**Kick-off: promotional street robot**

Our events business wants a robot figure to hire out for shop openings and fairs. It rolls among pedestrians under radio control, turns its head, speaks with a hidden operator's voice, lights up and hands out leaflets. We plan twelve a year. It is a mid-priced product: hire fees must repay it, but it has to look worth hiring.

What we need:

- **Size:** 1.3 to 1.7 m tall. With its arms down it passes an 800 mm doorway and turns round inside an 800 mm circle.
- **Mass:** 100 kg at most. It splits without tools into loads of no more than 60 kg for two people.
- **Travel:** at least 0.8 m/s on the level, 1:12 ramps, and paving lips of 8 mm.
- **Stability:** all wheels stay down when someone pushes the head with 60 N from any side.
- **Leaflets:** 0.5 kg in each hand and a 3 kg bag round the neck. It offers a leaflet anywhere from 0.6 to 1.0 m above the ground, clear of its own body. The arms lift by remote control; other changes of pose may be made by hand.
- **Children:** they will pull, hang on and poke. A moving arm may press with no more than 60 N at the hand. Gaps in the arm joints stay under 5 mm.
- **Stopping:** it stops and holds, on a slope too, when the radio signal is lost or a bystander hits a stop control.
- **Power:** 24 V and six hours a charge. Our depots stock 12 V, 33 Ah batteries of size U1, 197 x 132 mm at most, so it must run on those.
- **Weather:** sun and showers. It will brush against kerbs and door frames daily.
- **Hirers:** each wants to fix a sign of their own across the chest.

Processes and suppliers are open.

## Design

**What the street asks of it**

My first mass budget is 75 kg. Adding up the groups gives about 86 kg, and 4 kg of ballast makes 90, so I use 90 for loads. Three cases size most of the robot:

- A 60 N push on the head, 1,262 mm up, is 76 N·m at the floor.
- A 1:12 ramp takes 90 x 9.81 x 0.083 = 73 N. Starting on it at 1 m/s² adds 90 N.
- A straight arm held level with 0.5 kg at 574 mm needs 2.8 N·m, plus its own weight.

**Main choices**

| Choice | Option | Result |
|---|---|---|
| Wheels | Two driven wheels and three castors, all rigid | At a ramp's foot the driven wheels hang 8.6 mm in the air |
| | Two driven wheels, one castor | The push needs the axle 97 mm ahead of the body's axis; the drum then sweeps 797 mm of the 800 |
| | **Three castors on the chassis, driven wheels in a sprung bogie** | Tyres stay down; it turns about its own axis |
| Shoulder | Arm straight on a 5 N·m worm motor | Too weak for 8.2 N·m |
| | **Same motor, 3:1 chain, friction limiter** | 13 N·m, slips at 11 |
| Elbow | Motor | Adds mass at 254 mm and another moving trap |
| | **Friction joint, set by hand** | Holds 9 N·m |
| Body | Skin carries the load | Windows and upper hatch remove 156 of 360 degrees at one height |
| | **Four posts between two plates** | The skin only covers |

**Keeping the tyres on the ground**

The bogie pivots 160 mm ahead of the axle. Two springs of 62 N act 280 mm behind the pivot: 2 x 62 x 280 / 160 = 217 N on the tyres. The bogie's own weight brings that to about 325 N. The ramp's foot uses 3.1 of its 3.5 degrees each way. There the springs, of 1.55 N/mm, relax to 62 - 1.55 x 15 = 39 N each, which leaves 108 + 2 x 39 x 280 / 160 = 245 N on the tyres. Springs twice as stiff would leave about 160 N, and starting up the ramp in reverse would then need a friction of 120 / (160 - 60) = 1.2.

The pivot is 80 mm above the floor, so each newton of forward thrust adds 80/160 = 0.5 N to the tyres. In reverse they lose as much.

Each 24 V wheelchair gearmotor gives 12 N·m, so two give 240 N at 100 mm radius. The ramp start needs 163 N plus rolling drag. On an 8 mm lip a 75 mm castor needs 0.78 of its load as thrust: about 200 N, and a tyre friction of 0.47.

**A head and arms that give way**

*Neck.* A 0.7 N·m gearmotor drives a hollow spindle by a 3:1 belt. Its limiter slips at 2.1 N·m, or 9 N at the hoop. Two 6006 bearings, 55 mm between centres, take a 60 N push at about 270 N above and 210 N below. A pin in a groove stops the head just past 80 degrees each way.

*Shoulder.* About half of the arm's estimated 4.3 kg acts near the elbow: 2.15 x 9.81 x 0.254 = 5.4 N·m. With the leaflets that makes 8.2 N·m; the motor gives 13, and the limiter slips at 11. The worm holds the arm without power. Two flange bearings on plates 85 mm apart carry the 20 mm shaft. A knocked arm can slip 60 degrees past its range before a hardened pin stops it.

*Elbow.* Two 6 mm spars form a fork round the forearm's 10 mm spar. Disc springs press two cork washers with 660 N: 2 x 660 x 0.35 x 0.0195 m = 9 N·m. Forearm and leaflets need about 3.2. A 60 N side push at the fingertip bends the fork at the elbow to about 34 MPa. The forearm spar's round head fills the slot in the upper arm at every angle. A pin stops the elbow at 42 degrees, before its crook can close on a finger.

*Thumb.* A hobby servo gives 0.7 / 0.085 = 8 N at the foam pads. With friction of 0.5 on both faces, that holds 0.5 kg.

**Twelve a year: what to make and how**

No piece justifies an injection mould. Apart from a simple form for the pane, forming tools pay only where a large smooth surface needs them: head, collar and shoulder cap. Both head halves share one tool.

| Pieces | Material | Process and what it asks |
|---|---|---|
| Tray, deck, castor arms, bogie cheeks | S235, 3 and 4 mm | Laser, folding; welded to 30 x 40 tube, powder coated |
| Drum skirt, body skin, hatches, hoop | 5052-H32 | Laser, rolled, polished; cut edges in reach broken 0.3 |
| Bumper ring, waist ring, top deck, spars | 6061-T6, 6 to 10 mm | Laser from plate, then drilled |
| Torso and lamp posts | 6061-T6 bar | Sawn, tapped |
| Two ballast blocks | S235, 30 mm | Flame cut, tapped, painted |
| Chest panel, speaker hoods | 5052-H32 | Laser, folded, black |
| Shoulder cap | 3003-H14 | Spun |
| Head halves, collar | ABS | Vacuum formed, so draft on the collar |
| Arm shells, hands, thumbs | ASA | Filament printed without supports, painted |
| Shafts; hubs, neck housing | C45; 6061-T6 | Turned |
| Centre pane, heart | Acrylic | Laser; the pane bent hot |

Bought: gearmotors, castors, bearings, limiters, chain, belt, servos, loudspeakers, radios, converters and wheel driver.

**Keeping rain out**

The cap laps over the skin and the collar stands on a foam gasket. The speaker recesses drain inside the skin, and the base deck has drains under the skin's edge. Felt closes the neck.

**Power, stopping and wiring**

Two U1 batteries stand low between the wheels, behind a 40 A fuse and a plug. A contactor feeds the wheel driver. Loss of signal or the stop button at the back opens it, and the brakes close. A relay on the control board opens with the contactor and cuts the supply to the joints; the button also cuts it directly.

Heavy leads stay in the base. One 14-pin plug joins the torso. Head and hand leads run through the hollow spindle and shoulder shafts, with plugs at their ends. Both radios sit under the plastic collar, because the metal body would screen them.

**Assembly and service**

1. Weld the chassis; fit castors, bogie, springs and wheels.
2. Add batteries, power panel and drum.
3. Build neck and shoulder drives on the top deck, then join waist ring, posts, ballast, chest and deck.
4. Set the torso on two pins; tighten three knobs.
5. Lower the skin; add cap, collar and head.
6. Screw on the arms, each built on the bench.

Four thumb screws free the lower hatch, which gives access to the brake releases, battery plug and waist knobs. The upper hatch opens onto chains, belt and limiters.

**Check against the brief**

| Target | Verdict |
|---|---|
| Height; 800 mm door | Met: 1.51 m; 710 mm over the cover screws |
| 800 mm turning circle | Met: about 720 mm, arms straight down |
| 100 kg; loads of 60 kg | Met by estimate: 90 kg with the ballast; base 52, torso with head and arms 38 |
| 0.8 m/s | Met: 95 rpm x 0.628 m = 1.0 m/s |
| 1:12 ramp | Forward met on dry ground: 163 of 240 N, at a friction of 163 / (325 + 82) = 0.40 on the slope. Starting at its foot takes about 120 N, and 120 / (245 + 60) = 0.39. Starting up it in reverse, or stopping on the way down, needs 163 / (325 - 82) = 0.67 on the slope and about 120 / (245 - 60) = 0.65 at the foot, where the tyres may slip: to be tested, also wet. If they do, the wheel driver's ramp of 1 m/s² must come down |
| 8 mm lip | Forward: to be tested, wet paving above all. Reverse: missed, as it needs a friction above 1. Would the buyer accept turning round first? |
| 60 N push | Front and back met at the head's centre, missed at the hoop's top. Without ballast the rear castor would lift first, near 73 N with the arms down, but just below 60 N with both loaded arms straight and level and a full bag. 4 kg of ballast at the back of the waist ring adds 4 x 9.81 x 0.34 / 1.262 = 10.6 N, which makes about 70 N in that worst pose. On the hoop, 1.5 m up, that is only 70 x 1.262 / 1.5 = 59 N, so the ballast must grow. Sideways: the tyres resist at most 325 x 0.22 = 72 of the 76 N·m, or of 90 at the hoop's top; the front castors' share has to be worked out, then tested |
| 0.5 kg a hand | Joints met; grip to be tested |
| 3 kg bag | To be tested on the collar |
| Leaflet at 0.6 to 1.0 m | Met: 0.47 to 1.17 m with the elbow at 42 degrees, clear of the drum from 0.6 m up |
| 60 N at the hand | Met. With the elbow square and a limiter set to 14 N·m, the heel of the hand would come down with (14 + 6.6) / 0.316 = 65 N. So the limiter slips at 11 N·m, still above 8.2, and the elbow stops at 42 degrees, where the heel is 0.413 m from the shoulder: (11 + 8.2) / 0.413 = 46 N, and less at the fingertip |
| Children pulling and hanging on | Not shown. The limiters yield when an arm is turned, but a weight on a hanging arm goes straight into elbow screw, fork and shaft. The buyer has to name the load; then these and the tipping can be worked out |
| Joint gaps under 5 mm | Met round the elbow's knuckle, 4.1 at most. The crook closes as the arm bends, so the elbow stops at 42 degrees, where the crook is still 38 mm wide in the model, too wide to trap a finger. Missed at the shoulder, where 15 mm stays open between housing and skin. A removable fairing has to be worked out: fitted to the round skin, clear of the cap and of the arm's swing and slip, and with no new trap at its edge. Missed at the thumb's root too: 5 mm to the hand's heel when open, about 20 when shut, and it closes as the thumb opens. The thumb needs a curved guard there |
| Stop and hold | Met in the circuit for wheels and joints. On signal loss the joints would otherwise rely on the controller's software, so a relay switched with the contactor cuts them too. That and braking on a slope: to be tested |
| 24 V, U1 batteries | Met: the largest, 197 x 132 mm, go in without the rubber buffers |
| Six hours | To be tested: 792 Wh allows 132 W on average, less if the batteries aren't emptied |
| Sun and showers | To be tested |
| Daily knocks | To be tested; a full-speed hit carries 45 J with the ballast and will bend the bumper's edge, which needs a deeper rubber buffer in front |
| Hirer's sign | Met in the model: four M4 screws, 140 mm ahead of the shoulder axis, as a shoulder fairing would cover them further back |
| Mid-priced | Not costed |

Weak spots that remain:

- A blocked arm presses harder near the elbow, about 76 N, until the controller backs it off; it does so once the arm's potentiometer stalls. If a stop or a lost signal cuts the joints' supply first, the worm keeps up the press until someone lifts the arm against its limiter. This stays open: the circuit must still let the arm back off after a stop.
- The cork wears, so the elbow will need another washer in time.
- The springs let the body lean 2 to 3 degrees once a castor lifts.
- The skin's edges depend on careful handwork; each must pass a sharp-edge tape test.

**Not yet fit to meet children**

The model that follows has neither the shoulder fairing nor the thumb's guard. That holds up its release, and so do the other open points above and the buyer's answers on lips and hanging loads.

design.py (build123d, millimetres) builds the pieces and their assembly, and ends with product, the parts list, where each made piece names the folder of its shop programs. Its other words: bodies: what moves as one, the first standing still; joins: how the copies of a body hold; joints: a tree, each at 0 in the pose drawn; stops: copies that meet at the end of a range; couples: gears, screws, belts and cables; rolls: how it runs on the floor; springs: their two ends; cables: drawn only; order: each copy with the way it comes from, and how far; show: about six seconds of the product at work; along: threaded on before the wire is fixed; carries: the load of its use; yearly: how many are made in a year; spec: the ratings, loads, sizes and flows of such a product; drives: what moves each axis; tools: tool points with their payload. Part 1 of 6:

FILE: design.py
"""Promotional street robot: two driven wheels, a turning head, two lifting arms with friction elbows and gripping thumbs."""

import math
from functools import cache

from build123d import *


# ---------------------------------------------------------------- sizes
# The robot faces -y; its left arm is at +x. An azimuth is measured from the front toward the left arm.
CLEAR = {2: 2.4, 3: 3.4, 4: 4.5, 5: 5.5, 6: 6.6, 8: 9, 10: 11}  # clearance holes
PITCH = {2: 0.4, 3: 0.5, 4: 0.7, 5: 0.8, 6: 1, 8: 1.25, 10: 1.5, 12: 1.75}
CLINCH = {4: (5.4, 7.9, 2), 6: (8.7, 11, 4)}  # self-clinching nuts: shank, body, height
SINK = {3: 6.8, 6: 13.5}  # countersinks for ISO 10642
LEAD = 0.5  # lead-in chamfer
EDGE_BREAK = 0.3  # on the cut edges that a hand meets, where a piece is too large to tumble
PRESS = 0.02  # a dowel's hole is reamed so much under size
DOWEL_PLAY = 0.1  # and so much over size where it slides in
GLUE_GAP = 0.1  # between a printed piece and the shell that it is glued to
SHEET_PILOT = 3.2  # for 4.2 tapping screws
KEY = 6  # DIN 6885 key of the shoulder shafts

# Base drum
BASE_R, SKIRT_Z, BASE_Z = 300, 25, 256
SKIRT_T, RING_T, RING_HOLE_R = 1.5, 2, 246
RING_SCREW_R, RING_SCREWS = 283, 20
SKIRT_RIVETS, SKIRT_RIVET_Z, RIVET_HOLE = 36, 231, 3.3
SKIRT_BAND_H, SKIRT_BAND_AZ, SKIRT_BAND_PLAY = 35, 179.5, 0.25  # behind the rivets, open at the back
SKIRT_BAND_R = BASE_R - SKIRT_T - SKIRT_BAND_PLAY
EDGING_WALL, EDGING_FOOT, EDGING_H = 1.5, 2, 9  # on the skirt's lower edge
BUMPER_T, BUMPER_PLAY, BUMPER_RIM, BUMPER_NOSE, BUMPER_SPOKE, BUMPER_CORNER = 8, 0.5, 16, 54, 28, 5  # behind the edging
BUMPER_R = BASE_R - SKIRT_T - EDGING_WALL - BUMPER_PLAY
BUMPER_SPOKE_X, BUMPER_SCREWS_Y = 146, (88, 114)

# Chassis
STEEL_T = 3
DECK_Z = BASE_Z - RING_T  # top of the base deck
DECK_R, BATTERY_WAY, MOTOR_WAY, DECK_WINDOW, DECK_CORNER = 290, (300, 272), (366, 176), (140, 372), 42  # the wheel motors pass with 7 to spare
DRAIN_D, DRAIN_AZ = 56, (0, 22, -22, 135, -135, 158, -158)  # in the deck, under the skin's lower edge
TRAY_Z, TRAY_X, TRAY_Y = 32, 174, 128
TRAY_H = DECK_Z - STEEL_T - TRAY_Z
LIP_X, LIP_Y, LIP_H = 45, 138.7, 30
GEARBOX_WAY_X, GEARBOX_WAY_Y, LEG_HOLE_D, LEG_HOLE_Y, LEG_HOLE_Z = 100, 72, 40, -108, 92
BEAM, BEAM_WALL, BEAM_CORNER, BEAM_Z, BEAM_SEAM, VENT_D = (30, 40), 2, 4, 116, 6, 5

# Bogie. The chassis stands on its three castors; both drive wheels trail in one frame, which two springs press to the floor with 325 N.
# Its pivot lies ahead of the axle, so each newton of forward thrust puts half a newton more on the tyres, and lightens the front castors.
BOGIE_Y, BOGIE_Z, BOGIE_RANGE, CHEEK_T = -160, 80, 3.5, 4  # the foot of a 1:12 ramp takes 3.1 degrees
BOGIE_BEAM_Y, BOGIE_BEAM_Z = -162, 168
BOGIE_PIN, BOGIE_PIN_L, BOGIE_PIN_HOLE, BOGIE_PIN_EDGE, BOGIE_END_PLAY = 12, 10, 10.2, 18, 1
BOGIE_BUSH, BOGIE_BUSH_L, BOGIE_FLANGE, BOGIE_FLANGE_T = 18, 8, 24, 3
BOGIE_STOP_Y, BOGIE_STOP_Z, BOGIE_STOP_D, BOGIE_STOP_PLAY, SLIDE_WASHER = 120, 110, 20, 0.5, (37, 13, 3)  # ISO 7093
SPRING_X, SPRING_Y, SPRING_D, SPRING_WIRE, SPRING_COILS, SPRING_FREE, SPRING_L = 204, 120, 32, 2.8, 14, 130, 90  # 1.55 N/mm, 62 N as fitted
SEAT_D, SEAT_T, SEAT_SPIGOT, SEAT_SPIGOT_L, SEAT_STUB, SEAT_STUB_L = 34, 2, 25.5, 10, 10, 2.5
SHELF_W, SHELF_TAB, LASER_PLAY = 40, 20, 0.3
SPRING_TOP = DECK_Z - STEEL_T - SEAT_T
SHELF_Z = SPRING_TOP - SPRING_L - SEAT_T  # its top
WHEEL_R, WHEEL_W, TRACK = 100, 50, 440
DRIVE_BOLTS, DRIVE_PILOT, DRIVE_SHAFT = 70, 44, 17  # wheelchair gearmotor's face
DRIVE_X = TRAY_X + BOGIE_END_PLAY + BOGIE_FLANGE_T
DRIVE_DEEP, DRIVE_WORM, DRIVE_MOTOR_D, DRIVE_TOP = 74, 34, 70, 214
HUB_FROM, HUB_TO = 19, 59  # the wheel's hub along the output shaft

# Castors and their arms
CASTOR_Y, FRONT_CASTOR_X, FRONT_CASTOR_Y, CASTOR_H, CASTOR_D, CASTOR_TRAIL = 218, 71, -207, 100, 75, 30
CASTOR_HOLES, CASTOR_ROOM = (61.5, 51.5), 71.5  # the castor's top plate; kept free round its king pin
CASTOR_ARM_W, CASTOR_REACH, CASTOR_ARM_ROOT, CASTOR_ARM_TOE = 102, 38, 32, 22
KING_PINS = [(0, CASTOR_Y), (FRONT_CASTOR_X, FRONT_CASTOR_Y), (-FRONT_CASTOR_X, FRONT_CASTOR_Y)]  # rear, left, right
REAR_BEAM_Y, FRONT_BEAM_Y = CASTOR_Y - CASTOR_REACH - BEAM[0] / 2, FRONT_CASTOR_Y + CASTOR_REACH + BEAM[0] / 2

# Batteries (size U1) and power panel
BATTERY, BATTERY_Y, POLE_X, POLE_Y, POLE_H = (195, 130, 168), 68.2, 75, 45, 12
RUBBER_T, SQUEEZE, MAT, CLAMP, ROD_X, ROD_L = 3, 0.5, (194, 256), (120, 60), 45, 200
BATTERY_Z = TRAY_Z + STEEL_T + RUBBER_T
BATTERY_TOP, CLAMP_HOOK, CLAMP_SPAN = BATTERY_Z + BATTERY[2], 20, 200
BUFFER_D, BUFFER_PITCH, BUFFER_DROP = 10, 38, 9  # rubber buffers take up the room that is left for the largest U1, 197 x 132
PANEL_T, PANEL_X, PANEL_Y, PANEL_H, PANEL_POSTS, PANEL_LIFT = 2, 97, 160, 85, (174, 292), 20
PANEL_Z = DECK_Z + PANEL_LIFT
SWITCH_HOLE, SOCKET_HOLE, GAUGE_HOLE, GROMMET_HOLE = 22.3, 20.2, 29, 16
CONTROLS_X, CONTROLS_H = 55, 55  # gauge, key switch and charge socket on the upturned edge
WAIST_SOCKET_AT, GROMMETS_AT = (-72, -62), [(-74, -8), (-74, -118)]
POLE_TAP, POLE_FUSE, FUSE_BORE = 9, (20, 20, 12), 9
FUSE_BAR_T, FUSE_REACH, FUSE_FOOT, FUSE_STUD_L, FUSE_STUD_HEAD = 3, 28, 9, 26, (10, -6, -3)  # the fuse's holder: its stud is moulded into an insulator
LUG, LUG_REACH, LUG_BARREL, LUG_BARREL_L = (12, 6.4, 1), 12, 5.6, 6.5  # ring terminal M6 for 6 mm2
BATTERY_PLUG, BATTERY_PLUG_AT, BATTERY_PLUG_LAP, BATTERY_PLUG_POLES, BATTERY_PLUG_SCREWS = (37, 48, 16), (78, 0), 15, 16, [(-9.5, 32), (9.5, 32)]  # 50 A two-pole housing
CONVERTER, DRIVER, CONTACTOR, FUSE = (70, 50, 24), (90, 64, 26), (44, 44, 42), (56, 26, 22)
CONVERTERS_AT, DRIVER_AT, CONTACTOR_AT, FUSE_AT = [(0, -130), (0, -62)], (0, 38), (-52, 104), (46, 104)
EAR = 6  # from a unit's body to its screws

# Waist and torso frame
WAIST_R, WAIST_IN_R, WAIST_PIN_R, PLATE_T = 241, 194, 210, 6
PIN_AZ, PIN_D, PIN_L, PIN_STUD, KNOB_AZ = (45, 315), 10, 22, 14, (90, 180, 270)
BALLAST_T, BALLAST_R, BALLAST_AZ, BALLAST_REACH, BALLAST_SCREW_AZ = 30, 239, (143, -143), 25, 15  # 4 kg in all, to each side of the rear knob; they keep the rear castor down
POST, POST_FACE_R, POST_AZ = 20, 243, (66, -66, 114, -114)  # the skin lies on the four posts only, and may be 2 out of round between them
POST_R, POST_Z = POST_FACE_R - POST / 2, DECK_Z + PLATE_T
TOP_DECK_Z, TOP_DECK_R, TOP_DECK_Y = 1006, 241, 222  # underside
TOP_Z, POST_L = TOP_DECK_Z + PLATE_T, TOP_DECK_Z - POST_Z
LIGHTENING_PITCH, LIGHTENING_D, LIGHTENING_SLOT, LIGHTENING_SLOT_Y = 270, 72, (180, 52), 180
LOOM_HOLES, LOOM_HOLE_D = [(58, -42), (-58, -42)], 20

# Body skin
BODY_R, SKIN_T, SKIN_Z, SKIN_TOP = 245, 1.5, 255, 1015
WINDOW_AZ, WINDOW_Z, WINDOW_TOP = 14, 677, 842
SIDE_AZ, SIDE_Z = (22, 60), 729
SKIN_SCREWS_Z, SIGN_AZ = (975, 900, 290), 55
PANE_T, PANE_AZ, PANE_LAP, PANE_SCREW_AZ, PANE_SCREWS_Z, PANE_HOLE = 3, 19, 10, 16, (690, 736, 783, 829), 4
SHOULDER_HOLE = 67
SPEAKER_R, TRIM_H, TRIM_EDGE = 51, 4, 2  # the bright ring round each loudspeaker
HATCH_AZ, HATCH_Z, HATCH_TOP, HATCH_LAP_AZ, HATCH_LAP = 26, 285, 640, 5, 20  # at the back
UPPER_HATCH_Z, UPPER_HATCH_TOP = 760, 975  # behind the shoulder and neck drives
HATCH_SCREW_AZ, HATCH_SCREWS_Z, UPPER_HATCH_SCREWS_Z = 29, (320, 605), (775, 960)
WELL, WELL_Z, WELL_WALL, WELL_FLANGE, WELL_GAP = (168, 62), PANEL_Z + CONTROLS_H, 3, 8, 1  # from the hatch to gauge, key switch and charge socket
REACH_AZ, REACH_Z, REACH_TOP = 20.2, WELL_Z - WELL[1] / 2 - 0.5, WELL_Z + WELL[1] / 2 + 0.5  # its opening in the hatch
STOP_AZ, STOP_Z = 166, 700  # stop button

# Chest panel behind the windows
CHEST_Y, CHEST_Z, CHEST_TOP, CHEST_REACH, CHEST_SCREWS_Z = -94, 465, 884, 241, (500, 660, 820)
SPEAKER_X, SPEAKER_Z, SPEAKER_CUT, SPEAKER_HOLES = 133.5, 786, 93, 81.5
HOOD_T, HOOD_X, HOOD_H, HOOD_R, HOOD_TAB, HOOD_TAB_H, HOOD_SCREW_X, HOOD_SCREW_DZ = 1.5, 80, 156, 241.5, 20, 76, 66.5, 28
HOOD_Z = SIDE_Z - 3 + HOOD_H / 2  # its floor lies at the sill, and drains down the inside of the skin
HEART_Z, HEART_BOARD, HEART_POSTS, HEART_POST_L, HEART_POST_AF = 760, (136, 176), (108, 156), 112, 8
HEART_LOBE_R, HEART_LOBE_Z, HEART_TIP_Z, HEART_T, HEART_LIFT = 28, 40, -52, 3, 10
HEART_LOBE_X, HEART_SCREWS = 25, [(-38, 48), (38, 48), (0, -34)]
BOARD_T, CONTROL_Z, CONTROL, CONTROL_POSTS, CONTROL_LIFT = 1.6, 612, (190, 100), (180, 90), 6
AMPLIFIER, AMPLIFIER_Z = (100, 56, 28), 505
SOCKETS = {  # on the control board; its x runs toward the robot's right
    "left motor": (-76, 40), "left pot": (-59, 40), "left limits": (-43, 40), "left thumb": (-27, 40), "neck motor": (-10, 40),
    "neck pot": (10, 40), "right thumb": (27, 40), "right limits": (43, 40), "right pot": (59, 40), "right motor": (76, 40),
    "stop": (-66, -40), "heart": (-42, -40), "eyes": (-18, -40), "receiver": (14, -40), "waist": (42, -40), "supply": (70, -40)}
HEART_SOCKET = (0, -76)
TIE_BAR, TIE_BAR_T, TIE_BAR_Z, TIE_BAR_LIFT, TIE_BAR_X = (196, 12), 1.5, 678, 30, 92

# Shoulder cap and collar
CAP_T, CAP_LIFT, CAP_R, CAP_FLAT_R, CAP_DROP, CAP_DEEP, CAP_CORNER = 1.5, 20, 247.5, 182, 15, 25, 3
CAP_HOLE, CAP_SCREW_R, CAP_SCREWS = 290, 162, 6  # under the collar
CAP_Z = TOP_Z + CAP_LIFT  # underside of its flat
COLLAR_T, COLLAR_R, COLLAR_RIM, NECK_R, NECK_FOOT, COLLAR_H, COLLAR_EDGE, DRAFT = 3.25, 180, 11, 96, 20, 44, 7, 5
BLOCK_W, BLOCK_L, BLOCK_Y, BLOCK_CORNER = 144, 100, 140, 14
SLOT, SLOT_Y, SLOT_RIM, SLOT_RIM_T, MEMBRANE_T = (70, 22), -132, (80, 32), 3, 0.3
COLLAR_HOLE, COLLAR_SCREW_R = 46, 34  # under the head
COLLAR_Z = CAP_Z + CAP_T
GASKET_D, GASKET_ID, GASKET_T, GASKET_GAP = 362, 346, 4, 2.8  # the dark seam under the collar's rim
FELT_D, FELT_ID, FELT_T = 100, 88, 6
RECEIVER, RECEIVER_AT, VOICE, VOICE_AT = (44, 28, 14), (-62, -88), (56, 40, 18), (66, -88)  # radios under the collar

# Neck drive
BEARING_D, BEARING_OD, BEARING_W, JOURNAL, BEARING_SEAT = 30, 55, 13, 30.012, 54.985  # 6006: the upper one on a k6 journal, the lower one in an M7 seat
BEARING_SLIDE = 0.02  # the other ring of each slides in, so that no press force passes the balls
HOUSING_D, HOUSING_FLANGE, HOUSING_PILOT, HOUSING_BORE, HOUSING_SCREW_R = 80, 100, 62, 50, 45
HOUSING_L = COLLAR_Z + COLLAR_H - COLLAR_T - TOP_DECK_Z
SPINDLE_STUB, SPINDLE_BORE, SPINDLE_MOUTH, SPINDLE_MOUTH_L, SPINDLE_COLLAR, SPINDLE_END = 20, 12, 20, 36, 36, -63  # z from the deck's underside
CLIP_T, CLIP_GROOVE, CLIP_SLOT = 1.5, 28.6, 1.6  # DIN 471 30 x 1.5
PULLEY_DROP, PULLEY_HUB_L, PULLEY_L, PULLEY_FLANGE, SPINDLE_FLAT = 6.5, 7.5, 20.2, 1.2, 9
BELT_PITCH, BELT_W, BELT_TEETH, NECK_TEETH, NECK_CENTRES = 3, 9, 100, (60, 20), 87.917  # HTD 3M, 300 long
MOTOR_OFF, MOTOR_RING, MOTOR_HOLE, MOTOR_PLATE, MOTOR_PLATE_T, MOTOR_PLATE_X = 7, 31, 42, (80, 44), 3, 31
MOTOR_Y = NECK_CENTRES + MOTOR_OFF
NECK_RANGE, NECK_OVERRUN, NECK_STOP_D, NECK_STOP_L, NECK_STOP_SEAT, NECK_GROOVE_W, NECK_GROOVE_DEEP = 80, 5, 6, 26, 14, 8, 5
NECK_STOP_AT = (0, -COLLAR_SCREW_R)
POT_EARS, POT_D, POT_H, NECK_POT_DROP, NECK_POT_TURN = 108, 60, 16, 40, -50
CLUTCH_D, CLUTCH_SEAT, CLUTCH_L, CLUTCH_NUT, CLUTCH_NUT_T = 45, 30, 31, 36, 5  # the neck's torque limiter
TAIL_OD, TAIL_RING, TAIL_W, TAIL_SEAT, TAIL_PIN_L = 19, 10.2, 6, 18.99, 14  # 626 in an M7 seat beyond the motor's pulley, on a pin in the pulley's bore
BRIDGE_LIFT, BRIDGE_POST_X, BRIDGE_R, BRIDGE_EAR_R = 25, 22, 15, 5

# Head
HEAD_R, HEAD_Z, HEAD_T, HEAD_CUT = 205, 1262, 3, 182
TRIM_GAP = 0.2  # at the trimmed edge of a formed shell
EYE_AZ, EYE_UP, BEZEL_D, LENS_D, BEZEL_TOP, LENS_TOP, LENS_EDGE = 24, 12, 98, 86, 215, 250, 14
EYE_FLOOR, EYE_HOLE, EYE_SCREW_TILT, EYE_BOARD_D, EYE_BOARD_SCREWS, EYE_BOARD_LIFT = 210, 20, 10, 62, 48, 3
HOOP_R, HOOP_W, HOOP_T, HOOP_TAIL, HOOP_POST_D, EAR_D, EAR_T = 233, 30, 3, 14, 18, 68, 3
BAND_R, BAND_W, BAND_T, BAND_BEND, BAND_FLAT, BAND_END, BAND_SCREWS_X = 201.3, 30, 3, 6, 5, 46, (56, 74)  # head ring
STAY_R, STAY_W, STAY_TAB, STAY_ANGLE = 201.45, 20, 9, 36
SHELL_SCREW_Y, SHELL_SCREW_ANGLES, POST_NECK_D = 9, (-40, 45, 135, 220), 12
FOOT_D, FOOT_T, FOOT_HUB, FOOT_L, FOOT_DROP = 170, 10, 44, 30, 179.5
FOOT_Z = HEAD_Z - FOOT_DROP
HEAD_LOCK_AZ, HEAD_LOCK_Z, HEAD_LOCK_L, DOG_D, DOG_L, KEY_HOLE = 135, 19, 10, 4, 3, 12  # a dog-point screw, reached through the back shell, frees the whole head
HOOP_POST_ANGLES = (0, 180, 90)

# Shoulder drives
SHOULDER_Z, SHOULDER_RANGE = 958, 90
SHOULDER_OVERRUN = 60  # a knocked arm slips so far on its limiter past each end of the range, and takes 12 J, before it meets the stop
BRACKET_T, BRACKET_BEND, BRACKET_W, BRACKET_LIP, BRACKET_NUT_X, BRACKET_NUTS_Y = 4, 5, 124, 38, 26, (-45, 0, 45)
OUTER_X, INNER_X, SHAFT_HOLE, BRACKET_CORNER = 213, 128, 24, 8
OUTER_EDGE, INNER_EDGE = [(BRACKET_W / 2, -20), (34, -54)], [(BRACKET_W / 2, -30), (41, -102), (8, -135)]  # lower corners, from the shoulder axis
UNIT_BOLTS, UNIT_HOLE, UNIT_FLANGE, UNIT_H, UNIT_GRUB_Z = 90, 12, 12, 33.3, 28.5  # UCFL204; it floats on its M10 screws until a mandrel in the plate's shaft hole has centred it
SHAFT_D, SHAFT_BORE, SHAFT_END_X, FLANGE_X, SHAFT_HEAD, SHAFT_HEAD_L = 20, 10, 61, 239, 26, 3
KEY_L, KEY_SEAT, KEY_TOP, KEYS_X = 22, 6.5, 12.8, (226, 150)
FLANGE_D, FLANGE_L, FLANGE_TAP, FLANGE_GRUB_AZ, FLANGE_GRUB_Z, ARM_BOLT_R = 64, 25, 17, 315, -9, 25
CAM_D, CAM_W, CAM_RAMP_R, CAM_LEAD = 68, 8, 25, 3  # the flange's inner end; a ramp trips a switch 7 degrees beyond the range, and holds its roller 1.8 in
STOP_PIN_D, STOP_PIN_R, STOP_PIN_L, STOP_PIN_PLAY = 8, 25, 28, 1
LIMIT_HOLES, LIMIT_ROLLER, LIMIT_ROLLER_R, LIMIT_T, LIMIT_ANGLE, LIMIT_GAP = 9.5, (6.3, 14.4), 2.4, 6.4, 20, 0.2
LIMIT_R = FLANGE_D / 2 + LIMIT_GAP + LIMIT_ROLLER_R
CHAIN_X, CHAIN_PITCH, CHAIN_ROLLER, CHAIN_LINKS, CHAIN_TEETH, CHAIN_CENTRES, TOOTH_W = 143, 8, 5, 46, (33, 11), 91.687, 2.8  # 05B-1
WORM_HOLES, WORM_BOSS, WORM_SHAFT, TENSION = 44, 20, 10, 4
WORM_TILT = 45  # the motor stands on its corner, so that no screw lies behind the chain
WORM_KEY, WORM_KEY_L, WORM_KEY_SEAT, WORM_KEY_Z = 3, 12, 3.2, 14  # DIN 6885
POT_TILT, SHOULDER_POT_LIFT = 35, 40

# Arms
ARM_X, UPPER_L, ELBOW_BEND, ELBOW_RANGE = 306, 254, 42, 42  # drawn at full bend, where the crook is still too wide to trap a finger
ELBOW_Z = SHOULDER_Z - UPPER_L
HUB_DISC_D, HUB_DISC_X, HUB_DISC_T, SEAL_T = 92, 248, 10, 3
WALL, POD_W, POD_R, POD_DROP, POD_EDGE = 3, 92, 52, 96, 7
POD_SEAM_AT, POD_SEAM_W, POD_SEAM_DEEP = 30, 1.2, 0.6  # from the housing's inner face
COVER_T, COVER_SCREW_R, COVER_SCREWS = 1.5, 36, 8
UPPER, UPPER_EDGE, UPPER_WALL, BEAD_H = (82, 86), 6, 2.5, 8
SPIGOT_L, SPIGOT_PLAY, SPIGOT_BORE_W, SPIGOT_SCREW_Y = 16, 0.3, 66, 25
KNUCKLE_R, KNUCKLE_W = 51, 74
SHROUD_R, SHROUD_GAP, FORE_LIP = KNUCKLE_R, 1, 3.5  # the head of the forearm's spar fills the knuckle's slot at every bend, so no finger gets in
DISC_R, DISC_W, FORE, WRIST, WRIST_L, WRIST_T = 50, 92, (82, 78), (92, 90), 188, 6
HAND_W, HAND_L, FINGER_T, PALM_L, HEEL_L = 86, 132, 32, 58, 28
THUMB_Y, THUMB_AT, THUMB_W, THUMB_L, THUMB_IN, THUMB_T, THUMB_ROOT, THUMB_SWING, THUMB_LUG_R = 8, 229, 75, 88, 26, 10, 8, 30, 12
PAD, PAD_T, PAD_AT, PAD_SQUEEZE = (60, 12), 2, 314, 0.5  # on finger and thumb
SPAR_T, FORE_SPAR_T, SPAR_R, SPAR_TOP_R, FRICTION_T, PRESSURE_T = 6, 10, 28, 34, 3, 1
ELBOW_PIN, ELBOW_PIN_L, ELBOW_BUSH, ELBOW_BUSH_L = 10, 30, 13, 12
FORK_GAP = FORE_SPAR_T + 2 * FRICTION_T  # two spars run down the upper arm, and hold the forearm's between them
CORK_PLAY = 0.5  # round the cork washers, on their way into the knuckle
SPAR_X, FORK_X = ARM_X - FORK_GAP / 2 - SPAR_T, ARM_X + FORK_GAP / 2 + SPAR_T  # the fork's inner and outer face
FORK_BLOCK_W, FORK_BLOCK_L, FORK_BLOCK_AT, FORK_SCREW_PITCH = 40, 60, 120, 40
RIB_T, RIB_Y, RIB_PLAY, RIB_END = 4, 24, 0.3, 226  # in the upper arm, beside the fork
ELBOW_STOP_D, ELBOW_STOP_L, ELBOW_STOP_R = 6, FORK_GAP + 2 * SPAR_T, 32  # the pin behind the elbow
ELBOW_STOP_AT = (ELBOW_STOP_R, -UPPER_L)
LEAD_SLOT, LEAD_SLOT_AT, SPAR_WINDOW, SPAR_WINDOW_AT = (44, 10), (6, -51), (76, 38), (1.5, -129)  # in the forearm's spar
SPOOL_D, SPOOL_BORE, SPOOL_FLANGE, SPOOL_FLOOR, SPOOL_PILOT_L, SPOOL_HOLE = 68, 62, 82, 5, 31, 14
SPOOL_WIRE_Z, SPOOL_WIRE_AZ = 14, 25  # the servo's lead leaves between an arm screw and a hub screw
SPOOL_L = ARM_X + POD_W / 2 - WALL - FORK_X
HUB_TAP, HUB_DOWEL_D, HUB_DOWEL_L = 14, 6, 20
TONGUE, PRONG_Y, PRONG_END, WRIST_SCREWS_Y, FINGER_SCREWS, WRIST_WIRE = (-22, 24), -14, 302, (-27, 29.5), (268, 292), (-13, -6.6)
ARM_PLUG, ARM_PLUG_X, WRIST_PLUG, WRIST_PLUG_AT, HEAD_PLUG = (9, 40), 245, (2.6, 8, 26), 206, (12, 30)  # in-line plugs
SERVO, SERVO_AXIS, SERVO_HOLES, SERVO_DOWN, HORN_TOP, HORN_W = (40.4, 20), 10.1, (49.5, 10), 26.7, 16.6, 7  # standard servo
HORN_LUG, IDLER_LUG, THUMB_PIN, THUMB_PIN_L = (19.6, 27), (-37.3, -29), 4, 6
SERVO_MID = SERVO[0] / 2 - SERVO_AXIS

# Standard parts and bought units
BUTTON = {3: (5.7, 1.65, 2), 4: (7.6, 2.2, 2.5), 5: (9.5, 2.75, 3), 6: (10.5, 3.3, 4), 8: (14, 4.4, 5), 10: (17.5, 5.5, 6)}  # ISO 7380: head, height, key
CAP_HEAD = {4: (7, 3), 6: (10, 5)}  # ISO 4762: head, key
PAN = {2: (4, 1.6), 2.9: (5.5, 2.4), 4.2: (8, 3.5)}  # head, height
HEXAGON = {3: 5.5, 4: 7, 6: 10, 8: 13, 10: 16, 12: 18}  # across flats
BOLT_HEAD, LOCK_NUT = {8: 5.3}, {4: (3.2, 5), 6: (5.2, 7), 8: (6.8, 9.2), 10: (8.4, 11.4), 12: (10.8, 14.4)}
WASHER, LARGE_WASHER = {3: (7, 3.2, 0.5), 6: (12, 6.4, 1.6), 10: (20, 10.5, 2), 12: (24, 13, 2.5)}, (12, 4.3, 1)  # ISO 7089, ISO 7093
SHOULDER_SCREW = {12: (18, 9, 10, 16), 10: (16, 7, 8, 13), 4: (7, 3, 3, 7)}  # ISO 7379: head, height, thread, thread length
DISC_SPRING, DISC_SPRINGS = (20, 10.2, 0.8, 1), 7  # DIN 2093 B: outside, inside, thickness, fitted height
DRIVE_BOX, DRIVE_SEAL, DRIVE_TAP, DRIVE_KEY, DRIVE_KEY_L, DRIVE_KEY_Z, DRIVE_KEY_SEAT, DRIVE_END = 100, 22, 16, 5, 25, 39, 5.5, 78
RIM_R, TYRE_Z = 76, (TRACK - WHEEL_W) / 2 - DRIVE_X
CASTOR_PLATE, CASTOR_PLATE_HOLE, CASTOR_W, CASTOR_HUB, CASTOR_SHEET, CASTOR_RACE = (77, 67), 8.2, 25, 32, 2.5, 9
EAR_SHEET, STRIP_H, GROMMET_WALL, GROMMET_LIP = 2, 8, 2, 2
STOP_DEEP, STOP_SAG, CONTACT_BLOCK, GAUGE_DEEP, PANEL_SOCKET_DEEP, PLUG_TOP = 47, 0.45, (20, 30), 24, 13, 46
SPEAKER_FLANGE, SPEAKER_TAGS, MICROPHONE = 2, (0, -39, -22), (16, 14)
GRILLE_R, GRILLE_T, GRILLE_H, GRILLE_SLOT, GRILLE_PITCH = 46, 1, 7, 4, 6
BEARING_RING, UNIT_RING, UNIT_HUB = 39, 28.2, 25.5  # outsides of the inner rings; the unit's housing
GEARBOX_D, GEARBOX_L, GEARMOTOR_CAN, GEARMOTOR_L, GEARMOTOR_TAGS, GEARMOTOR_SHAFT, GEARMOTOR_OUT = 37, 26.5, 34.5, 57.3, 11, 6, 21
PULLEY_HUB, BELT_LAND, BELT_BACK, BELT_TOOTH = 14, 0.38, 0.8, 1.15
POT_HUB, POT_HUB_L, POT_TAGS = 28, 6, 35
WORM_BOX, WORM_DEEP, WORM_CAN, WORM_CAN_AT, WORM_END, WORM_OUT, WORM_TAP = 60, 38, 36, 12, 100, 23, 8
PINION_HUB, PINION_HUB_L, LIMITER_D, LIMITER_SEAT, LIMITER_HUB, LIMITER_ENDS, LIMITER_GRUB_Z = 18, 10, 58, 38, 32, (-10, 28), 24
CHAIN_PLATE, CHAIN_PLATE_T, CHAIN_INSIDE = 7.1, 0.8, 3
SERVO_UP, SERVO_EARS, SERVO_EAR_T, SERVO_SPLINE, HORN_T, HORN_L = 10, 54.5, 2.5, 5.9, 2, 25
LENS_WALL = 2

UP = (Align.CENTER, Align.CENTER, Align.MIN)
DOWN = (Align.CENTER, Align.CENTER, Align.MAX)
FLIP = Rot(0, 180, 0)
SIDES = (Location(), Rot(0, 0, 180))  # the right-hand drives are the left-hand ones turned round


# ---------------------------------------------------------------- places and sketches
def sin(angle):
    return math.sin(math.radians(angle))


def cos(angle):
    return math.cos(math.radians(angle))


def polar(r, angle):
    return r * cos(angle), r * sin(angle)


def round_body(r, azimuth):
    return r * sin(azimuth), -r * cos(azimuth)


def grid(dx, dy):
    return [(i * dx / 2, j * dy / 2) for i in (-1, 1) for j in (-1, 1)]


def ears(unit, at=(0, 0)):
    return [(at[0] + i * (unit[0] / 2 + EAR), at[1]) for i in (-1, 1)]


def frame(origin, z, x):
    return Location(Plane(origin, x, z))


def radial(azimuth, z, r):
    """On the body: z points outward, y up."""
    return frame((*round_body(r, azimuth), z), (*round_body(1, azimuth), 0), (cos(azimuth), sin(azimuth), 0))


def across(x, z, y=0):
    """On a lateral axis: z points along +x, y up."""
    return frame((x, y, z), (1, 0, 0), (0, 1, 0))


def on_hoop(angle, r, y=0):
    """Round the head from the left ear over the crown: z points outward."""
    return frame((r * cos(angle), y, r * sin(angle)), (cos(angle), 0, sin(angle)), (0, 1, 0))


def on_eye(side):
    """From the head's centre along an eye's axis."""
    return Rot(0, 0, side * EYE_AZ) * Rot(90 - EYE_UP, 0, 0)


EYE_SCREWS = [Rot(0, 0, a) * Rot(EYE_SCREW_TILT, 0, 0) for a in (0, 120, 240)]
LIMITS = [Rot(0, 0, s * LIMIT_ANGLE) * Pos(s * LIMIT_ROLLER[0], -LIMIT_R - LIMIT_ROLLER[1]) for s in (1, -1)]
STAY_SCREW = Rot(180 - STAY_ANGLE, 0, 0)  # from the head's centre toward the chin
POT_POSTS = [polar(POT_EARS / 2, POT_TILT + a) for a in (0, 180)]
MOTOR_SCREWS = [polar(MOTOR_RING / 2, a) for a in (90, 210, 330)]
CHEST_BEND_X = (-POST / 2 - CHEST_Y * sin(POST_AZ[0])) / cos(POST_AZ[0])  # where the panel turns onto the posts


def strip(points, thickness, radius):
    """Section of bent sheet: points run along one face, the metal lies to their left, radius is the inside of each bend."""
    path = [Vector(p) for p in points]
    ways = [(b - a).normalized() for a, b in zip(path, path[1:])]
    lefts = [Vector(-w.Y, w.X) for w in ways]
    other = [p + (a + b) * (thickness / (1 + a.dot(b))) for p, a, b in zip(path, lefts[:1] + lefts, lefts + lefts[-1:])]
    face = Face(Wire.make_polygon(path + other[::-1]))
    for k in range(1, len(path) - 1):
        inner, outer = (other[k], path[k]) if ways[k - 1].cross(ways[k]).Z > 0 else (path[k], other[k])
        for corner, r in ((inner, radius), (outer, radius + thickness)):
            face = face.fillet_2d(r, [face.vertices().sort_by_distance(corner)[0]])
    return face


def curved(r0, r1, z0, z1, az0, az1):
    """A piece of cylinder wall between two radii, heights and azimuths."""
    corners = [(*round_body(r, az0), z) for r, z in ((r0, z0), (r1, z0), (r1, z1), (r0, z1))]
    return Solid.revolve(Face(Wire.make_polygon(corners)), az1 - az0, Axis.Z)


def rims(part, *circles):
    """The round edges about z with these (diameter, height)."""
    return [e for e in part.edges().filter_by(GeomType.CIRCLE) for d, z in circles
            if abs(2 * e.radius - d) < 0.01 and (e.arc_center - Vector(0, 0, z)).length < 0.01]


def cut_edges(part, thickness):
    """The edges of a rolled sheet's outline and openings, on both its sides."""
    return [e for face in part.faces().filter_by(GeomType.PLANE) for e in face.edges() if e.length > 2 * thickness]


def upright(part):
    return part.edges().filter_by(Axis.Z)


# ---------------------------------------------------------------- base
SKIRT_RIVETS_AZ = [(k + 0.5) * 360 / SKIRT_RIVETS - 180 for k in range(SKIRT_RIVETS)]


def make_skirt():
    with BuildPart() as skirt:  # rolled, the seam welded and polished out
        with BuildSketch():
            Circle(BASE_R)
            Circle(BASE_R - SKIRT_T, mode=Mode.SUBTRACT)
        extrude(amount=DECK_Z - SKIRT_Z)
        with Locations(*[radial(az, SKIRT_RIVET_Z - SKIRT_Z, BASE_R) for az in SKIRT_RIVETS_AZ]):
            Cylinder(RIVET_HOLE / 2, 4 * SKIRT_T, mode=Mode.SUBTRACT)
    return skirt.part


def make_skirt_band():
    """Welded under the top ring; the skirt is riveted to it, so that no weld marks the polish. Heights from the floor."""
    with BuildPart() as band:
        add(curved(SKIRT_BAND_R - RING_T, SKIRT_BAND_R, DECK_Z - SKIRT_BAND_H, DECK_Z, -SKIRT_BAND_AZ, SKIRT_BAND_AZ))
        with Locations(*[radial(az, SKIRT_RIVET_Z, SKIRT_BAND_R) for az in SKIRT_RIVETS_AZ]):
            Cylinder(RIVET_HOLE / 2, 4 * RING_T, mode=Mode.SUBTRACT)
    return band.part


def make_top_ring():
    with BuildPart() as ring:
        with BuildSketch():
            Circle(BASE_R)
            Circle(RING_HOLE_R, mode=Mode.SUBTRACT)
            with PolarLocations(RING_SCREW_R, RING_SCREWS):
                Circle(CLEAR[3] / 2, mode=Mode.SUBTRACT)
        extrude(amount=RING_T)
        chamfer(rims(ring, (2 * BASE_R, RING_T), (2 * RING_HOLE_R, RING_T)), EDGE_BREAK)
    return ring.part


BUMPER_SCREWS = [at for y in BUMPER_SCREWS_Y for at in grid(2 * BUMPER_SPOKE_X, 2 * y)]


def make_bumper_ring():
    """Backs the skirt's lower edge, and hands a knock on it to the tray by four spokes; the castors swivel in its bays."""
    root = BUMPER_SCREWS_Y[0]
    with BuildPart() as bumper:
        with BuildSketch() as outline:
            Circle(BUMPER_R)
            Circle(BUMPER_R - BUMPER_RIM, mode=Mode.SUBTRACT)
            with Locations((0, BUMPER_R), (0, -BUMPER_R)):
                Rectangle(2 * BUMPER_R, 2 * BUMPER_NOSE)
            with Locations(*grid(2 * BUMPER_SPOKE_X, BUMPER_R + root)):
                SlotCenterToCenter(BUMPER_R - root, BUMPER_SPOKE, rotation=90)
            Circle(BUMPER_R, mode=Mode.INTERSECT)
            with Locations(*KING_PINS):
                Circle(CASTOR_ROOM, mode=Mode.SUBTRACT)
            fillet([v for wire in outline.face().inner_wires() for v in wire.vertices() if abs(v.Y) > TRAY_Y], BUMPER_CORNER)
        extrude(amount=BUMPER_T)
        chamfer(bumper.faces().sort_by(Axis.Z)[0].edges(), EDGE_BREAK)
        with Locations(*[Pos(at) * FLIP for at in BUMPER_SCREWS]):
            CounterSinkHole(CLEAR[6] / 2, SINK[6] / 2, BUMPER_T, 90)
    return bumper.part


BOGIE_PINS = [(BOGIE_Y, BOGIE_Z), (BOGIE_STOP_Y, BOGIE_STOP_Z)]  # pivot and stop


def folded_tray():
    """Battery floor on four legs, between which the gearboxes swing. Each pair carries a castor beam; the front pair has the bogie's pivot, the rear pair its stop."""
    knee, hip = [BEAM_Z - TRAY_Z + s * (BEAM[1] / 2 + BEAM_SEAM) for s in (-1, 1)]
    front, rear, toe = BOGIE_Y - BOGIE_PIN_EDGE, REAR_BEAM_Y + BEAM[0] / 2 + BEAM_SEAM, BOGIE_Z - BOGIE_PIN_EDGE - TRAY_Z
    with BuildPart(mode=Mode.PRIVATE) as tray:
        extrude(Plane.XZ * strip([(-TRAY_X, TRAY_H), (-TRAY_X, 0), (TRAY_X, 0), (TRAY_X, TRAY_H)], STEEL_T, STEEL_T), rear, both=True)
        with BuildSketch(Plane.YZ):
            Polygon((-TRAY_Y, 0), (TRAY_Y, 0), (TRAY_Y, LIP_H), (rear, knee), (rear, hip), (TRAY_Y, hip), (TRAY_Y, TRAY_H),
                    (-TRAY_Y, TRAY_H), (-TRAY_Y, hip), (front, hip), (front, toe), (-TRAY_Y, toe / 2), align=None)
            with Locations((FRONT_BEAM_Y, BEAM_Z - TRAY_Z), (REAR_BEAM_Y, BEAM_Z - TRAY_Z)):
                Circle(VENT_D / 2, mode=Mode.SUBTRACT)
            with Locations(*[(y, z - TRAY_Z) for y, z in BOGIE_PINS]):
                Circle(BOGIE_PIN_HOLE / 2, mode=Mode.SUBTRACT)
            with Locations((LEG_HOLE_Y, LEG_HOLE_Z - TRAY_Z)):
                Circle(LEG_HOLE_D / 2, mode=Mode.SUBTRACT)
        extrude(amount=TRAY_X, both=True, mode=Mode.INTERSECT)
        extrude(Plane.YZ * strip([(-LIP_Y, LIP_H), (-LIP_Y, 0), (LIP_Y, 0), (LIP_Y, LIP_H)], STEEL_T, STEEL_T), LIP_X, both=True)
        with BuildSketch(), Locations((TRAY_X, 0), (-TRAY_X, 0)):
            RectangleRounded(2 * (TRAY_X - GEARBOX_WAY_X), 2 * GEARBOX_WAY_Y, 10)
        extrude(amount=TRAY_H, mode=Mode.SUBTRACT)
        with Locations((ROD_X, 0), (-ROD_X, 0), *BUMPER_SCREWS):
            Cylinder(CLINCH[6][0] / 2, STEEL_T, align=UP, mode=Mode.SUBTRACT)
    return tray.part


def make_tray():
    """The cut edges of its outer side are broken: the drum is open below."""
    with BuildPart() as tray:
        add(folded_tray())
        flats = [face for axis in (Axis.X, Axis.Y) for face in tray.faces().filter_by(axis) if round(abs(face.center().dot(axis.direction)), 3) in (TRAY_X, LIP_Y)]
        bends = [face for face in tray.faces().filter_by(GeomType.CYLINDER) if abs(face.radius - 2 * STEEL_T) < 0.01]
        outside = [e for face in [tray.faces().sort_by(Axis.Z)[0], *flats, *bends] for e in face.outer_wire().edges()]
        chamfer([e for e in outside if outside.count(e) == 1], EDGE_BREAK)
    return tray.part


BOGIE_BEAM_L, CASTOR_BEAM_L = 2 * DRIVE_X, 2 * (TRAY_X - STEEL_T)


def beam(length):
    with BuildPart() as tube:
        with BuildSketch():
            RectangleRounded(*BEAM, BEAM_CORNER)
            RectangleRounded(BEAM[0] - 2 * BEAM_WALL, BEAM[1] - 2 * BEAM_WALL, BEAM_CORNER - BEAM_WALL, mode=Mode.SUBTRACT)
        extrude(amount=length)
    return tube.part


def make_bogie_beam():
    return beam(BOGIE_BEAM_L)  # joins the cheeks over the pivot


def make_castor_beam():
    return beam(CASTOR_BEAM_L)  # between a pair of the tray's legs


def make_bogie_cheek():
    """About the wheel's axle, x toward the rear: the beam's end over the pivot, the gearmotor's face, and a tail with the stop's slot and the shelf's."""
    pivot, stop, tube = [Vector(y, z - WHEEL_R) for y, z in (*BOGIE_PINS, (BOGIE_BEAM_Y, BOGIE_BEAM_Z))]
    half, side, top = DRIVE_BOX / 2 + 2, BEAM[0] / 2 + BEAM_SEAM, tube.Y + BEAM[1] / 2 + BEAM_SEAM
    tail, shelf, arm = stop.X + 24, SHELF_Z - CHEEK_T / 2 - WHEEL_R, stop - pivot
    middle, reach = math.degrees(math.atan2(arm.Y, arm.X)), BOGIE_RANGE - math.degrees(BOGIE_STOP_PLAY / arm.length)
    with BuildPart() as cheek:
        with BuildSketch() as outline:
            Polygon((tube.X - side, pivot.Y - BOGIE_PIN_EDGE), (-half, -half), (half, -half), (tail, stop.Y - 36), (tail, shelf + 10), (SPRING_Y - SHELF_W / 2, shelf + 10),
                    (half, half), (tube.X + 3 * side, half), (tube.X + side, top), (tube.X - side, top), align=None)
            fillet(outline.vertices(), 8)
            Circle((DRIVE_PILOT + LASER_PLAY) / 2, mode=Mode.SUBTRACT)
            with Locations(*grid(DRIVE_BOLTS, DRIVE_BOLTS)):
                Circle(CLEAR[8] / 2, mode=Mode.SUBTRACT)
            with Locations(tube):
                Circle(VENT_D / 2, mode=Mode.SUBTRACT)
            with Locations((SPRING_Y, shelf)):
                Rectangle(SHELF_TAB + LASER_PLAY, CHEEK_T + LASER_PLAY, mode=Mode.SUBTRACT)
            with Locations(pivot):
                Circle(BOGIE_BUSH / 2, mode=Mode.SUBTRACT)
                SlotArc(Edge.make_circle(arm.length, start_angle=middle - reach, end_angle=middle + reach), BOGIE_STOP_D + 2 * BOGIE_STOP_PLAY, mode=Mode.SUBTRACT)
        extrude(amount=CHEEK_T)
        chamfer([e for face in cheek.faces().filter_by(Axis.Z) for e in face.outer_wire().edges()], EDGE_BREAK)
    return cheek.part


SPRINGS = [(SPRING_X, SPRING_Y), (-SPRING_X, SPRING_Y)]


def make_spring_shelf():
    """About its spring; the tab toward -x is welded into the cheek."""
    root = DRIVE_X + CHEEK_T - SPRING_X
    with BuildPart() as shelf:
        with BuildSketch():
            Circle(SHELF_W / 2)
            Rectangle(-root, SHELF_W, align=(Align.MAX, Align.CENTER))
            Rectangle(CHEEK_T - root, SHELF_TAB, align=(Align.MAX, Align.CENTER))
            Circle((SEAT_STUB + LASER_PLAY) / 2, mode=Mode.SUBTRACT)
        extrude(amount=CHEEK_T)
    return shelf.part


SEAT_NOSE = 2  # leads the spring on


def make_spring_seat():
    """Its stub stands in the shelf or the deck, its spigot in the spring."""
    stub, spigot, top = SEAT_STUB / 2, SEAT_SPIGOT / 2, SEAT_T + SEAT_SPIGOT_L
    with BuildPart() as seat:
        with BuildSketch(Plane.XZ):
            Polygon((0, -SEAT_STUB_L), (stub - LEAD, -SEAT_STUB_L), (stub, LEAD - SEAT_STUB_L), (stub, 0), (SEAT_D / 2, 0), (SEAT_D / 2, SEAT_T),
                    (spigot, SEAT_T), (spigot, top - SEAT_NOSE), (spigot - SEAT_NOSE, top), (0, top), align=None)
        revolve(axis=Axis.Z)
    return seat.part


def make_bogie_spring():
    return ring(SPRING_D, SPRING_D - 2 * SPRING_WIRE, SPRING_L)  # between the bogie's shelf and the deck


def make_base_deck():
    """Carries the top ring and the torso."""
    with BuildPart() as deck:
        with BuildSketch():
            Circle(DECK_R)
            for way in (BATTERY_WAY, MOTOR_WAY, DECK_WINDOW):
                RectangleRounded(*way, DECK_CORNER, mode=Mode.SUBTRACT)
            with Locations(*SPRINGS):
                Circle((SEAT_STUB + LASER_PLAY) / 2, mode=Mode.SUBTRACT)
            with Locations(*[round_body(RING_HOLE_R, az) for az in DRAIN_AZ]):
                Circle(DRAIN_D / 2, mode=Mode.SUBTRACT)
            with PolarLocations(RING_SCREW_R, RING_SCREWS):
                Circle(3 / 2, mode=Mode.SUBTRACT)
            with Locations(*grid(*PANEL_POSTS)):
                Circle(CLEAR[4] / 2, mode=Mode.SUBTRACT)
            with Locations(*[round_body(WAIST_PIN_R, az) for az in PIN_AZ]):
                Circle(6.1 / 2, mode=Mode.SUBTRACT)
            with Locations(*[round_body(WAIST_PIN_R, az) for az in KNOB_AZ]):
                Circle(CLINCH[6][0] / 2, mode=Mode.SUBTRACT)
        extrude(amount=STEEL_T)
    return deck.part


def make_castor_arm():
    """A channel over the castor's plate, welded to the beam at its -y end."""
    half = CASTOR_ARM_W / 2
    with BuildPart() as arm:
        extrude(Plane.XZ * strip([(-half, CASTOR_ARM_ROOT), (-half, 0), (half, 0), (half, CASTOR_ARM_ROOT)], STEEL_T, STEEL_T), CASTOR_REACH, both=True)
        with BuildSketch(Plane.YZ):
            Polygon((-CASTOR_REACH, 0), (CASTOR_REACH, 0), (CASTOR_REACH, CASTOR_ARM_TOE), (0, CASTOR_ARM_ROOT), (-CASTOR_REACH, CASTOR_ARM_ROOT), align=None)
        extrude(amount=half, both=True, mode=Mode.INTERSECT)
        with Locations(*grid(*CASTOR_HOLES)):
            Cylinder(CLEAR[8] / 2, STEEL_T, align=UP, mode=Mode.SUBTRACT)
    return arm.part


def ring(outside, inside, thickness):
    with BuildPart() as part:
        with BuildSketch():
            Circle(outside / 2)
            Circle(inside / 2, mode=Mode.SUBTRACT)
        extrude(amount=thickness)
    return part.part


def rod_plate(size, thickness):
    with BuildPart() as plate:
        with BuildSketch():
            RectangleRounded(*size, 6)
            with Locations((ROD_X, 0), (-ROD_X, 0)):
                Circle(CLEAR[6] / 2, mode=Mode.SUBTRACT)
        extrude(amount=thickness)
    return plate.part


def make_battery_mat():
    return rod_plate(MAT, RUBBER_T)


def make_battery_pad():
    return rod_plate(CLAMP, RUBBER_T)


def make_battery_clamp():
    """Hooks over the ends of both batteries."""
    inside = CLAMP_SPAN / 2
    with BuildPart() as clamp:
        extrude(Plane.XZ * strip([(-inside, -CLAMP_HOOK), (-inside, 0), (inside, 0), (inside, -CLAMP_HOOK)], STEEL_T, STEEL_T), CLAMP[1] / 2, both=True)
        with Locations((ROD_X, 0), (-ROD_X, 0)):
            Cylinder(CLEAR[6] / 2, STEEL_T, align=UP, mode=Mode.SUBTRACT)
    return clamp.part


POWER_SCREWS = [p for unit, at in ((CONVERTER, CONVERTERS_AT[0]), (CONVERTER, CONVERTERS_AT[1]), (DRIVER, DRIVER_AT), (CONTACTOR, CONTACTOR_AT), (FUSE, FUSE_AT)) for p in ears(unit, at)]
BATTERY_SOCKET_SCREWS = [(BATTERY_PLUG_AT[0] + x, BATTERY_PLUG_AT[1] + y) for x, y in BATTERY_PLUG_SCREWS]

def make_power_panel():
    """Lies over the batteries; its upturned edge faces the hatch."""
    with BuildPart() as panel:
        extrude(Plane.YZ * strip([(-PANEL_Y, 0), (PANEL_Y, 0), (PANEL_Y, PANEL_H)], PANEL_T, PANEL_T), PANEL_X, both=True)
        with BuildSketch():
            for places, d in ((grid(*PANEL_POSTS), CLEAR[4]), (POWER_SCREWS, SHEET_PILOT), (BATTERY_SOCKET_SCREWS, 2.3), (GROMMETS_AT, GROMMET_HOLE), ([WAIST_SOCKET_AT], SOCKET_HOLE)):
                with Locations(*places):
                    Circle(d / 2)
        extrude(amount=PANEL_T, mode=Mode.SUBTRACT)
        with BuildSketch(Plane.XZ.offset(-PANEL_Y)):
            for x, d in ((-CONTROLS_X, GAUGE_HOLE), (0, SWITCH_HOLE), (CONTROLS_X, SOCKET_HOLE)):
                with Locations((x, CONTROLS_H)):
                    Circle(d / 2)
        extrude(amount=PANEL_T, mode=Mode.SUBTRACT)
    return panel.part


def make_waist_pin():
    """Guides the torso down onto the base; M6 below."""
    with BuildPart() as pin:
        with BuildSketch(Plane.XZ):
            Polygon((0, -PIN_STUD), (2.2, -PIN_STUD), (3, 0.8 - PIN_STUD), (3, 0), (PIN_D / 2, 0), (PIN_D / 2, PIN_L - 10), (2, PIN_L), (0, PIN_L), align=None)
        revolve(axis=Axis.Z)
    return pin.part


# ---------------------------------------------------------------- torso
BALLAST_SCREWS = [round_body(WAIST_PIN_R, az + s * BALLAST_SCREW_AZ) for az in BALLAST_AZ for s in (1, -1)]


def make_waist_ring():
    """Foot of the torso; the skin stands round it."""
    with BuildPart() as waist:
        with BuildSketch():
            Circle(WAIST_R)
            with Locations(*[Rot(0, 0, az) * Pos(0, -POST_R) for az in POST_AZ]):
                Rectangle(POST, POST)
            Circle(WAIST_IN_R, mode=Mode.SUBTRACT)
            with Locations(*[round_body(WAIST_PIN_R, az) for az in PIN_AZ]):
                Circle(PIN_D / 2 + 0.1, mode=Mode.SUBTRACT)
            with Locations(*[round_body(WAIST_PIN_R, az) for az in KNOB_AZ]):
                Circle(CLEAR[6] / 2, mode=Mode.SUBTRACT)
        extrude(amount=PLATE_T)
        with Locations(*[Pos(at) * FLIP for at in [round_body(POST_R, az) for az in POST_AZ] + BALLAST_SCREWS]):
            CounterSinkHole(CLEAR[6] / 2, SINK[6] / 2, PLATE_T, 90)
    return waist.part


def tapped(d, depth):
    """A blind tapped hole from z = 0 downward, with the drill's point beyond the thread."""
    core, deep = (d - PITCH[d]) / 2, depth + 3 * PITCH[d]
    return Solid.revolve(Face(Wire.make_polygon([(0, 0, 0), (d / 2, 0, 0), (d / 2, 0, -depth), (core, 0, -depth), (core, 0, -deep), (0, 0, -deep - 0.6 * core)])), 360, Axis.Z)


def dowel_hole(d, depth):
    """A blind reamed hole from z = 0 downward, with the drill's point beyond it."""
    r, core, deep = (d - PRESS) / 2, d / 2 - 0.1, depth + 0.5
    return Solid.revolve(Face(Wire.make_polygon([(0, 0, 0), (r, 0, 0), (r, 0, -depth), (core, 0, -depth), (core, 0, -deep), (0, 0, -deep - 0.6 * core)])), 360, Axis.Z)


POST_TAP, HEART_POST_TAP, HOUSING_TAP = 17, 9, 10  # thread depths


def make_torso_post():
    """Square bar; -y is its outer face."""
    with BuildPart() as post:
        Box(POST, POST, POST_L, align=UP)
        with Locations(FLIP, Pos(0, 0, POST_L)):
            add(tapped(6, POST_TAP), mode=Mode.SUBTRACT)
        with Locations(*[radial(0, z - POST_Z, 0) for z in SKIN_SCREWS_Z]):
            Cylinder(5 / 2, POST, mode=Mode.SUBTRACT)
        with Locations(*[across(0, z - POST_Z) for z in CHEST_SCREWS_Z]):
            Cylinder(4 / 2, POST, mode=Mode.SUBTRACT)
    return post.part


def make_ballast():
    """A block on the waist ring, about the body's axis; its middle lies toward -y."""
    with BuildPart() as ballast:
        add(curved(WAIST_IN_R, BALLAST_R, 0, BALLAST_T, -BALLAST_REACH, BALLAST_REACH))
        chamfer(ballast.faces().sort_by(Axis.Z)[-1].edges(), LEAD)
        with Locations(*[Pos(*round_body(WAIST_PIN_R, s * BALLAST_SCREW_AZ)) * FLIP for s in (1, -1)]):
            add(tapped(6, POST_TAP), mode=Mode.SUBTRACT)
    return ballast.part


BRACKET_SCREWS = [(s * (x - BRACKET_NUT_X), s * y) for s in (1, -1) for x in (OUTER_X, INNER_X) for y in BRACKET_NUTS_Y]
HOUSING_SCREWS = [round_body(HOUSING_SCREW_R, az) for az in range(0, 360, 60)]
CAP_POSTS = [round_body(CAP_SCREW_R, 30 + k * 360 / CAP_SCREWS) for k in range(CAP_SCREWS)]
NECK_POT_POSTS = [polar(POT_EARS / 2, NECK_POT_TURN + a) for a in (0, 180)]
MOTOR_PLATE_SCREWS = [(s * MOTOR_PLATE_X, MOTOR_Y) for s in (1, -1)]
RADIO_SCREWS = ears(RECEIVER, RECEIVER_AT) + ears(VOICE, VOICE_AT)
DECK_THREADS = HOUSING_SCREWS + CAP_POSTS + NECK_POT_POSTS + MOTOR_PLATE_SCREWS + RADIO_SCREWS + [(0, SLOT_Y)]


def make_top_deck():
    """Carries the neck and both shoulders."""
    with BuildPart() as deck:
        with BuildSketch():
            Circle(TOP_DECK_R)
            Rectangle(2 * BODY_R, 2 * TOP_DECK_Y, mode=Mode.INTERSECT)
            Circle(HOUSING_PILOT / 2 + 0.15, mode=Mode.SUBTRACT)
            with Locations((0, LIGHTENING_SLOT_Y), (0, -LIGHTENING_SLOT_Y)):
                SlotOverall(*LIGHTENING_SLOT, mode=Mode.SUBTRACT)
            for places, d in ((grid(LIGHTENING_PITCH, LIGHTENING_PITCH), LIGHTENING_D), (LOOM_HOLES, LOOM_HOLE_D), ([(0, MOTOR_Y)], MOTOR_HOLE),
                              (BRACKET_SCREWS + [round_body(POST_R, az) for az in POST_AZ], CLEAR[6]),
                              (DECK_THREADS, 4)):
                with Locations(*places):
                    Circle(d / 2, mode=Mode.SUBTRACT)
        extrude(amount=PLATE_T)
    return deck.part


SPEAKER_SCREWS = [(s * SPEAKER_X + x, SPEAKER_Z + z) for s in (1, -1) for x, z in grid(SPEAKER_HOLES, SPEAKER_HOLES)]
HOOD_SCREWS = [(s * HOOD_SCREW_X, HOOD_Z + k * HOOD_SCREW_DZ) for s in (1, -1) for k in (1, -1)]
CHEST_SCREWS = [radial(s * POST_AZ[0], z, POST_R) * Rot(0, -s * 90, 0) * Pos(0, 0, POST / 2 + PANEL_T) for s in (1, -1) for z in CHEST_SCREWS_Z]
CHEST_TIP = (radial(POST_AZ[0], 0, CHEST_REACH) * Pos(-POST / 2, 0, 0)).position
CHEST_WIRE_HOLE, STANDOFF_D = (0, 672), 4.2
TIE_BAR_POSTS = [(s * TIE_BAR_X, TIE_BAR_Z) for s in (1, -1)]


def make_chest_panel():
    """Speaker baffle in front, electronics tray behind; about the body's axis."""
    with BuildPart() as panel:
        section = strip([(CHEST_TIP.X, CHEST_TIP.Y), (CHEST_BEND_X, CHEST_Y), (-CHEST_BEND_X, CHEST_Y), (-CHEST_TIP.X, CHEST_TIP.Y)], PANEL_T, PANEL_T)
        extrude(Plane.XY.offset(CHEST_Z) * section, CHEST_TOP - CHEST_Z, dir=(0, 0, 1))
        with BuildSketch(Plane.XZ.offset(-CHEST_Y)):
            for places, d in (([(s * SPEAKER_X, SPEAKER_Z) for s in (1, -1)], SPEAKER_CUT), ([CHEST_WIRE_HOLE], GROMMET_HOLE),
                              (SPEAKER_SCREWS + HOOD_SCREWS + ears(AMPLIFIER, (0, AMPLIFIER_Z)), SHEET_PILOT),
                              ([(x, HEART_Z + z) for x, z in grid(*HEART_POSTS)] + TIE_BAR_POSTS, CLEAR[4]), ([(x, CONTROL_Z + z) for x, z in CONTROL_HOLES], STANDOFF_D)):
                with Locations(*places):
                    Circle(d / 2)
        extrude(amount=PANEL_T, mode=Mode.SUBTRACT)
        with Locations(*CHEST_SCREWS):
            Cylinder(CLEAR[4] / 2, PANEL_T, align=DOWN, mode=Mode.SUBTRACT)
    return panel.part


CONTROL_HOLES = grid(*CONTROL_POSTS) + [(0, CONTROL_POSTS[1] / 2 - 16), (0, -CONTROL_POSTS[1] / 2)]


def make_tie_bar():
    """The leads that rise from the control board are tied to it, so that no plug bears their weight."""
    with BuildPart() as bar:
        with BuildSketch():
            RectangleRounded(*TIE_BAR, 3)
            with Locations((TIE_BAR_X, 0), (-TIE_BAR_X, 0)):
                Circle(CLEAR[4] / 2, mode=Mode.SUBTRACT)
        extrude(amount=TIE_BAR_T)
    return bar.part
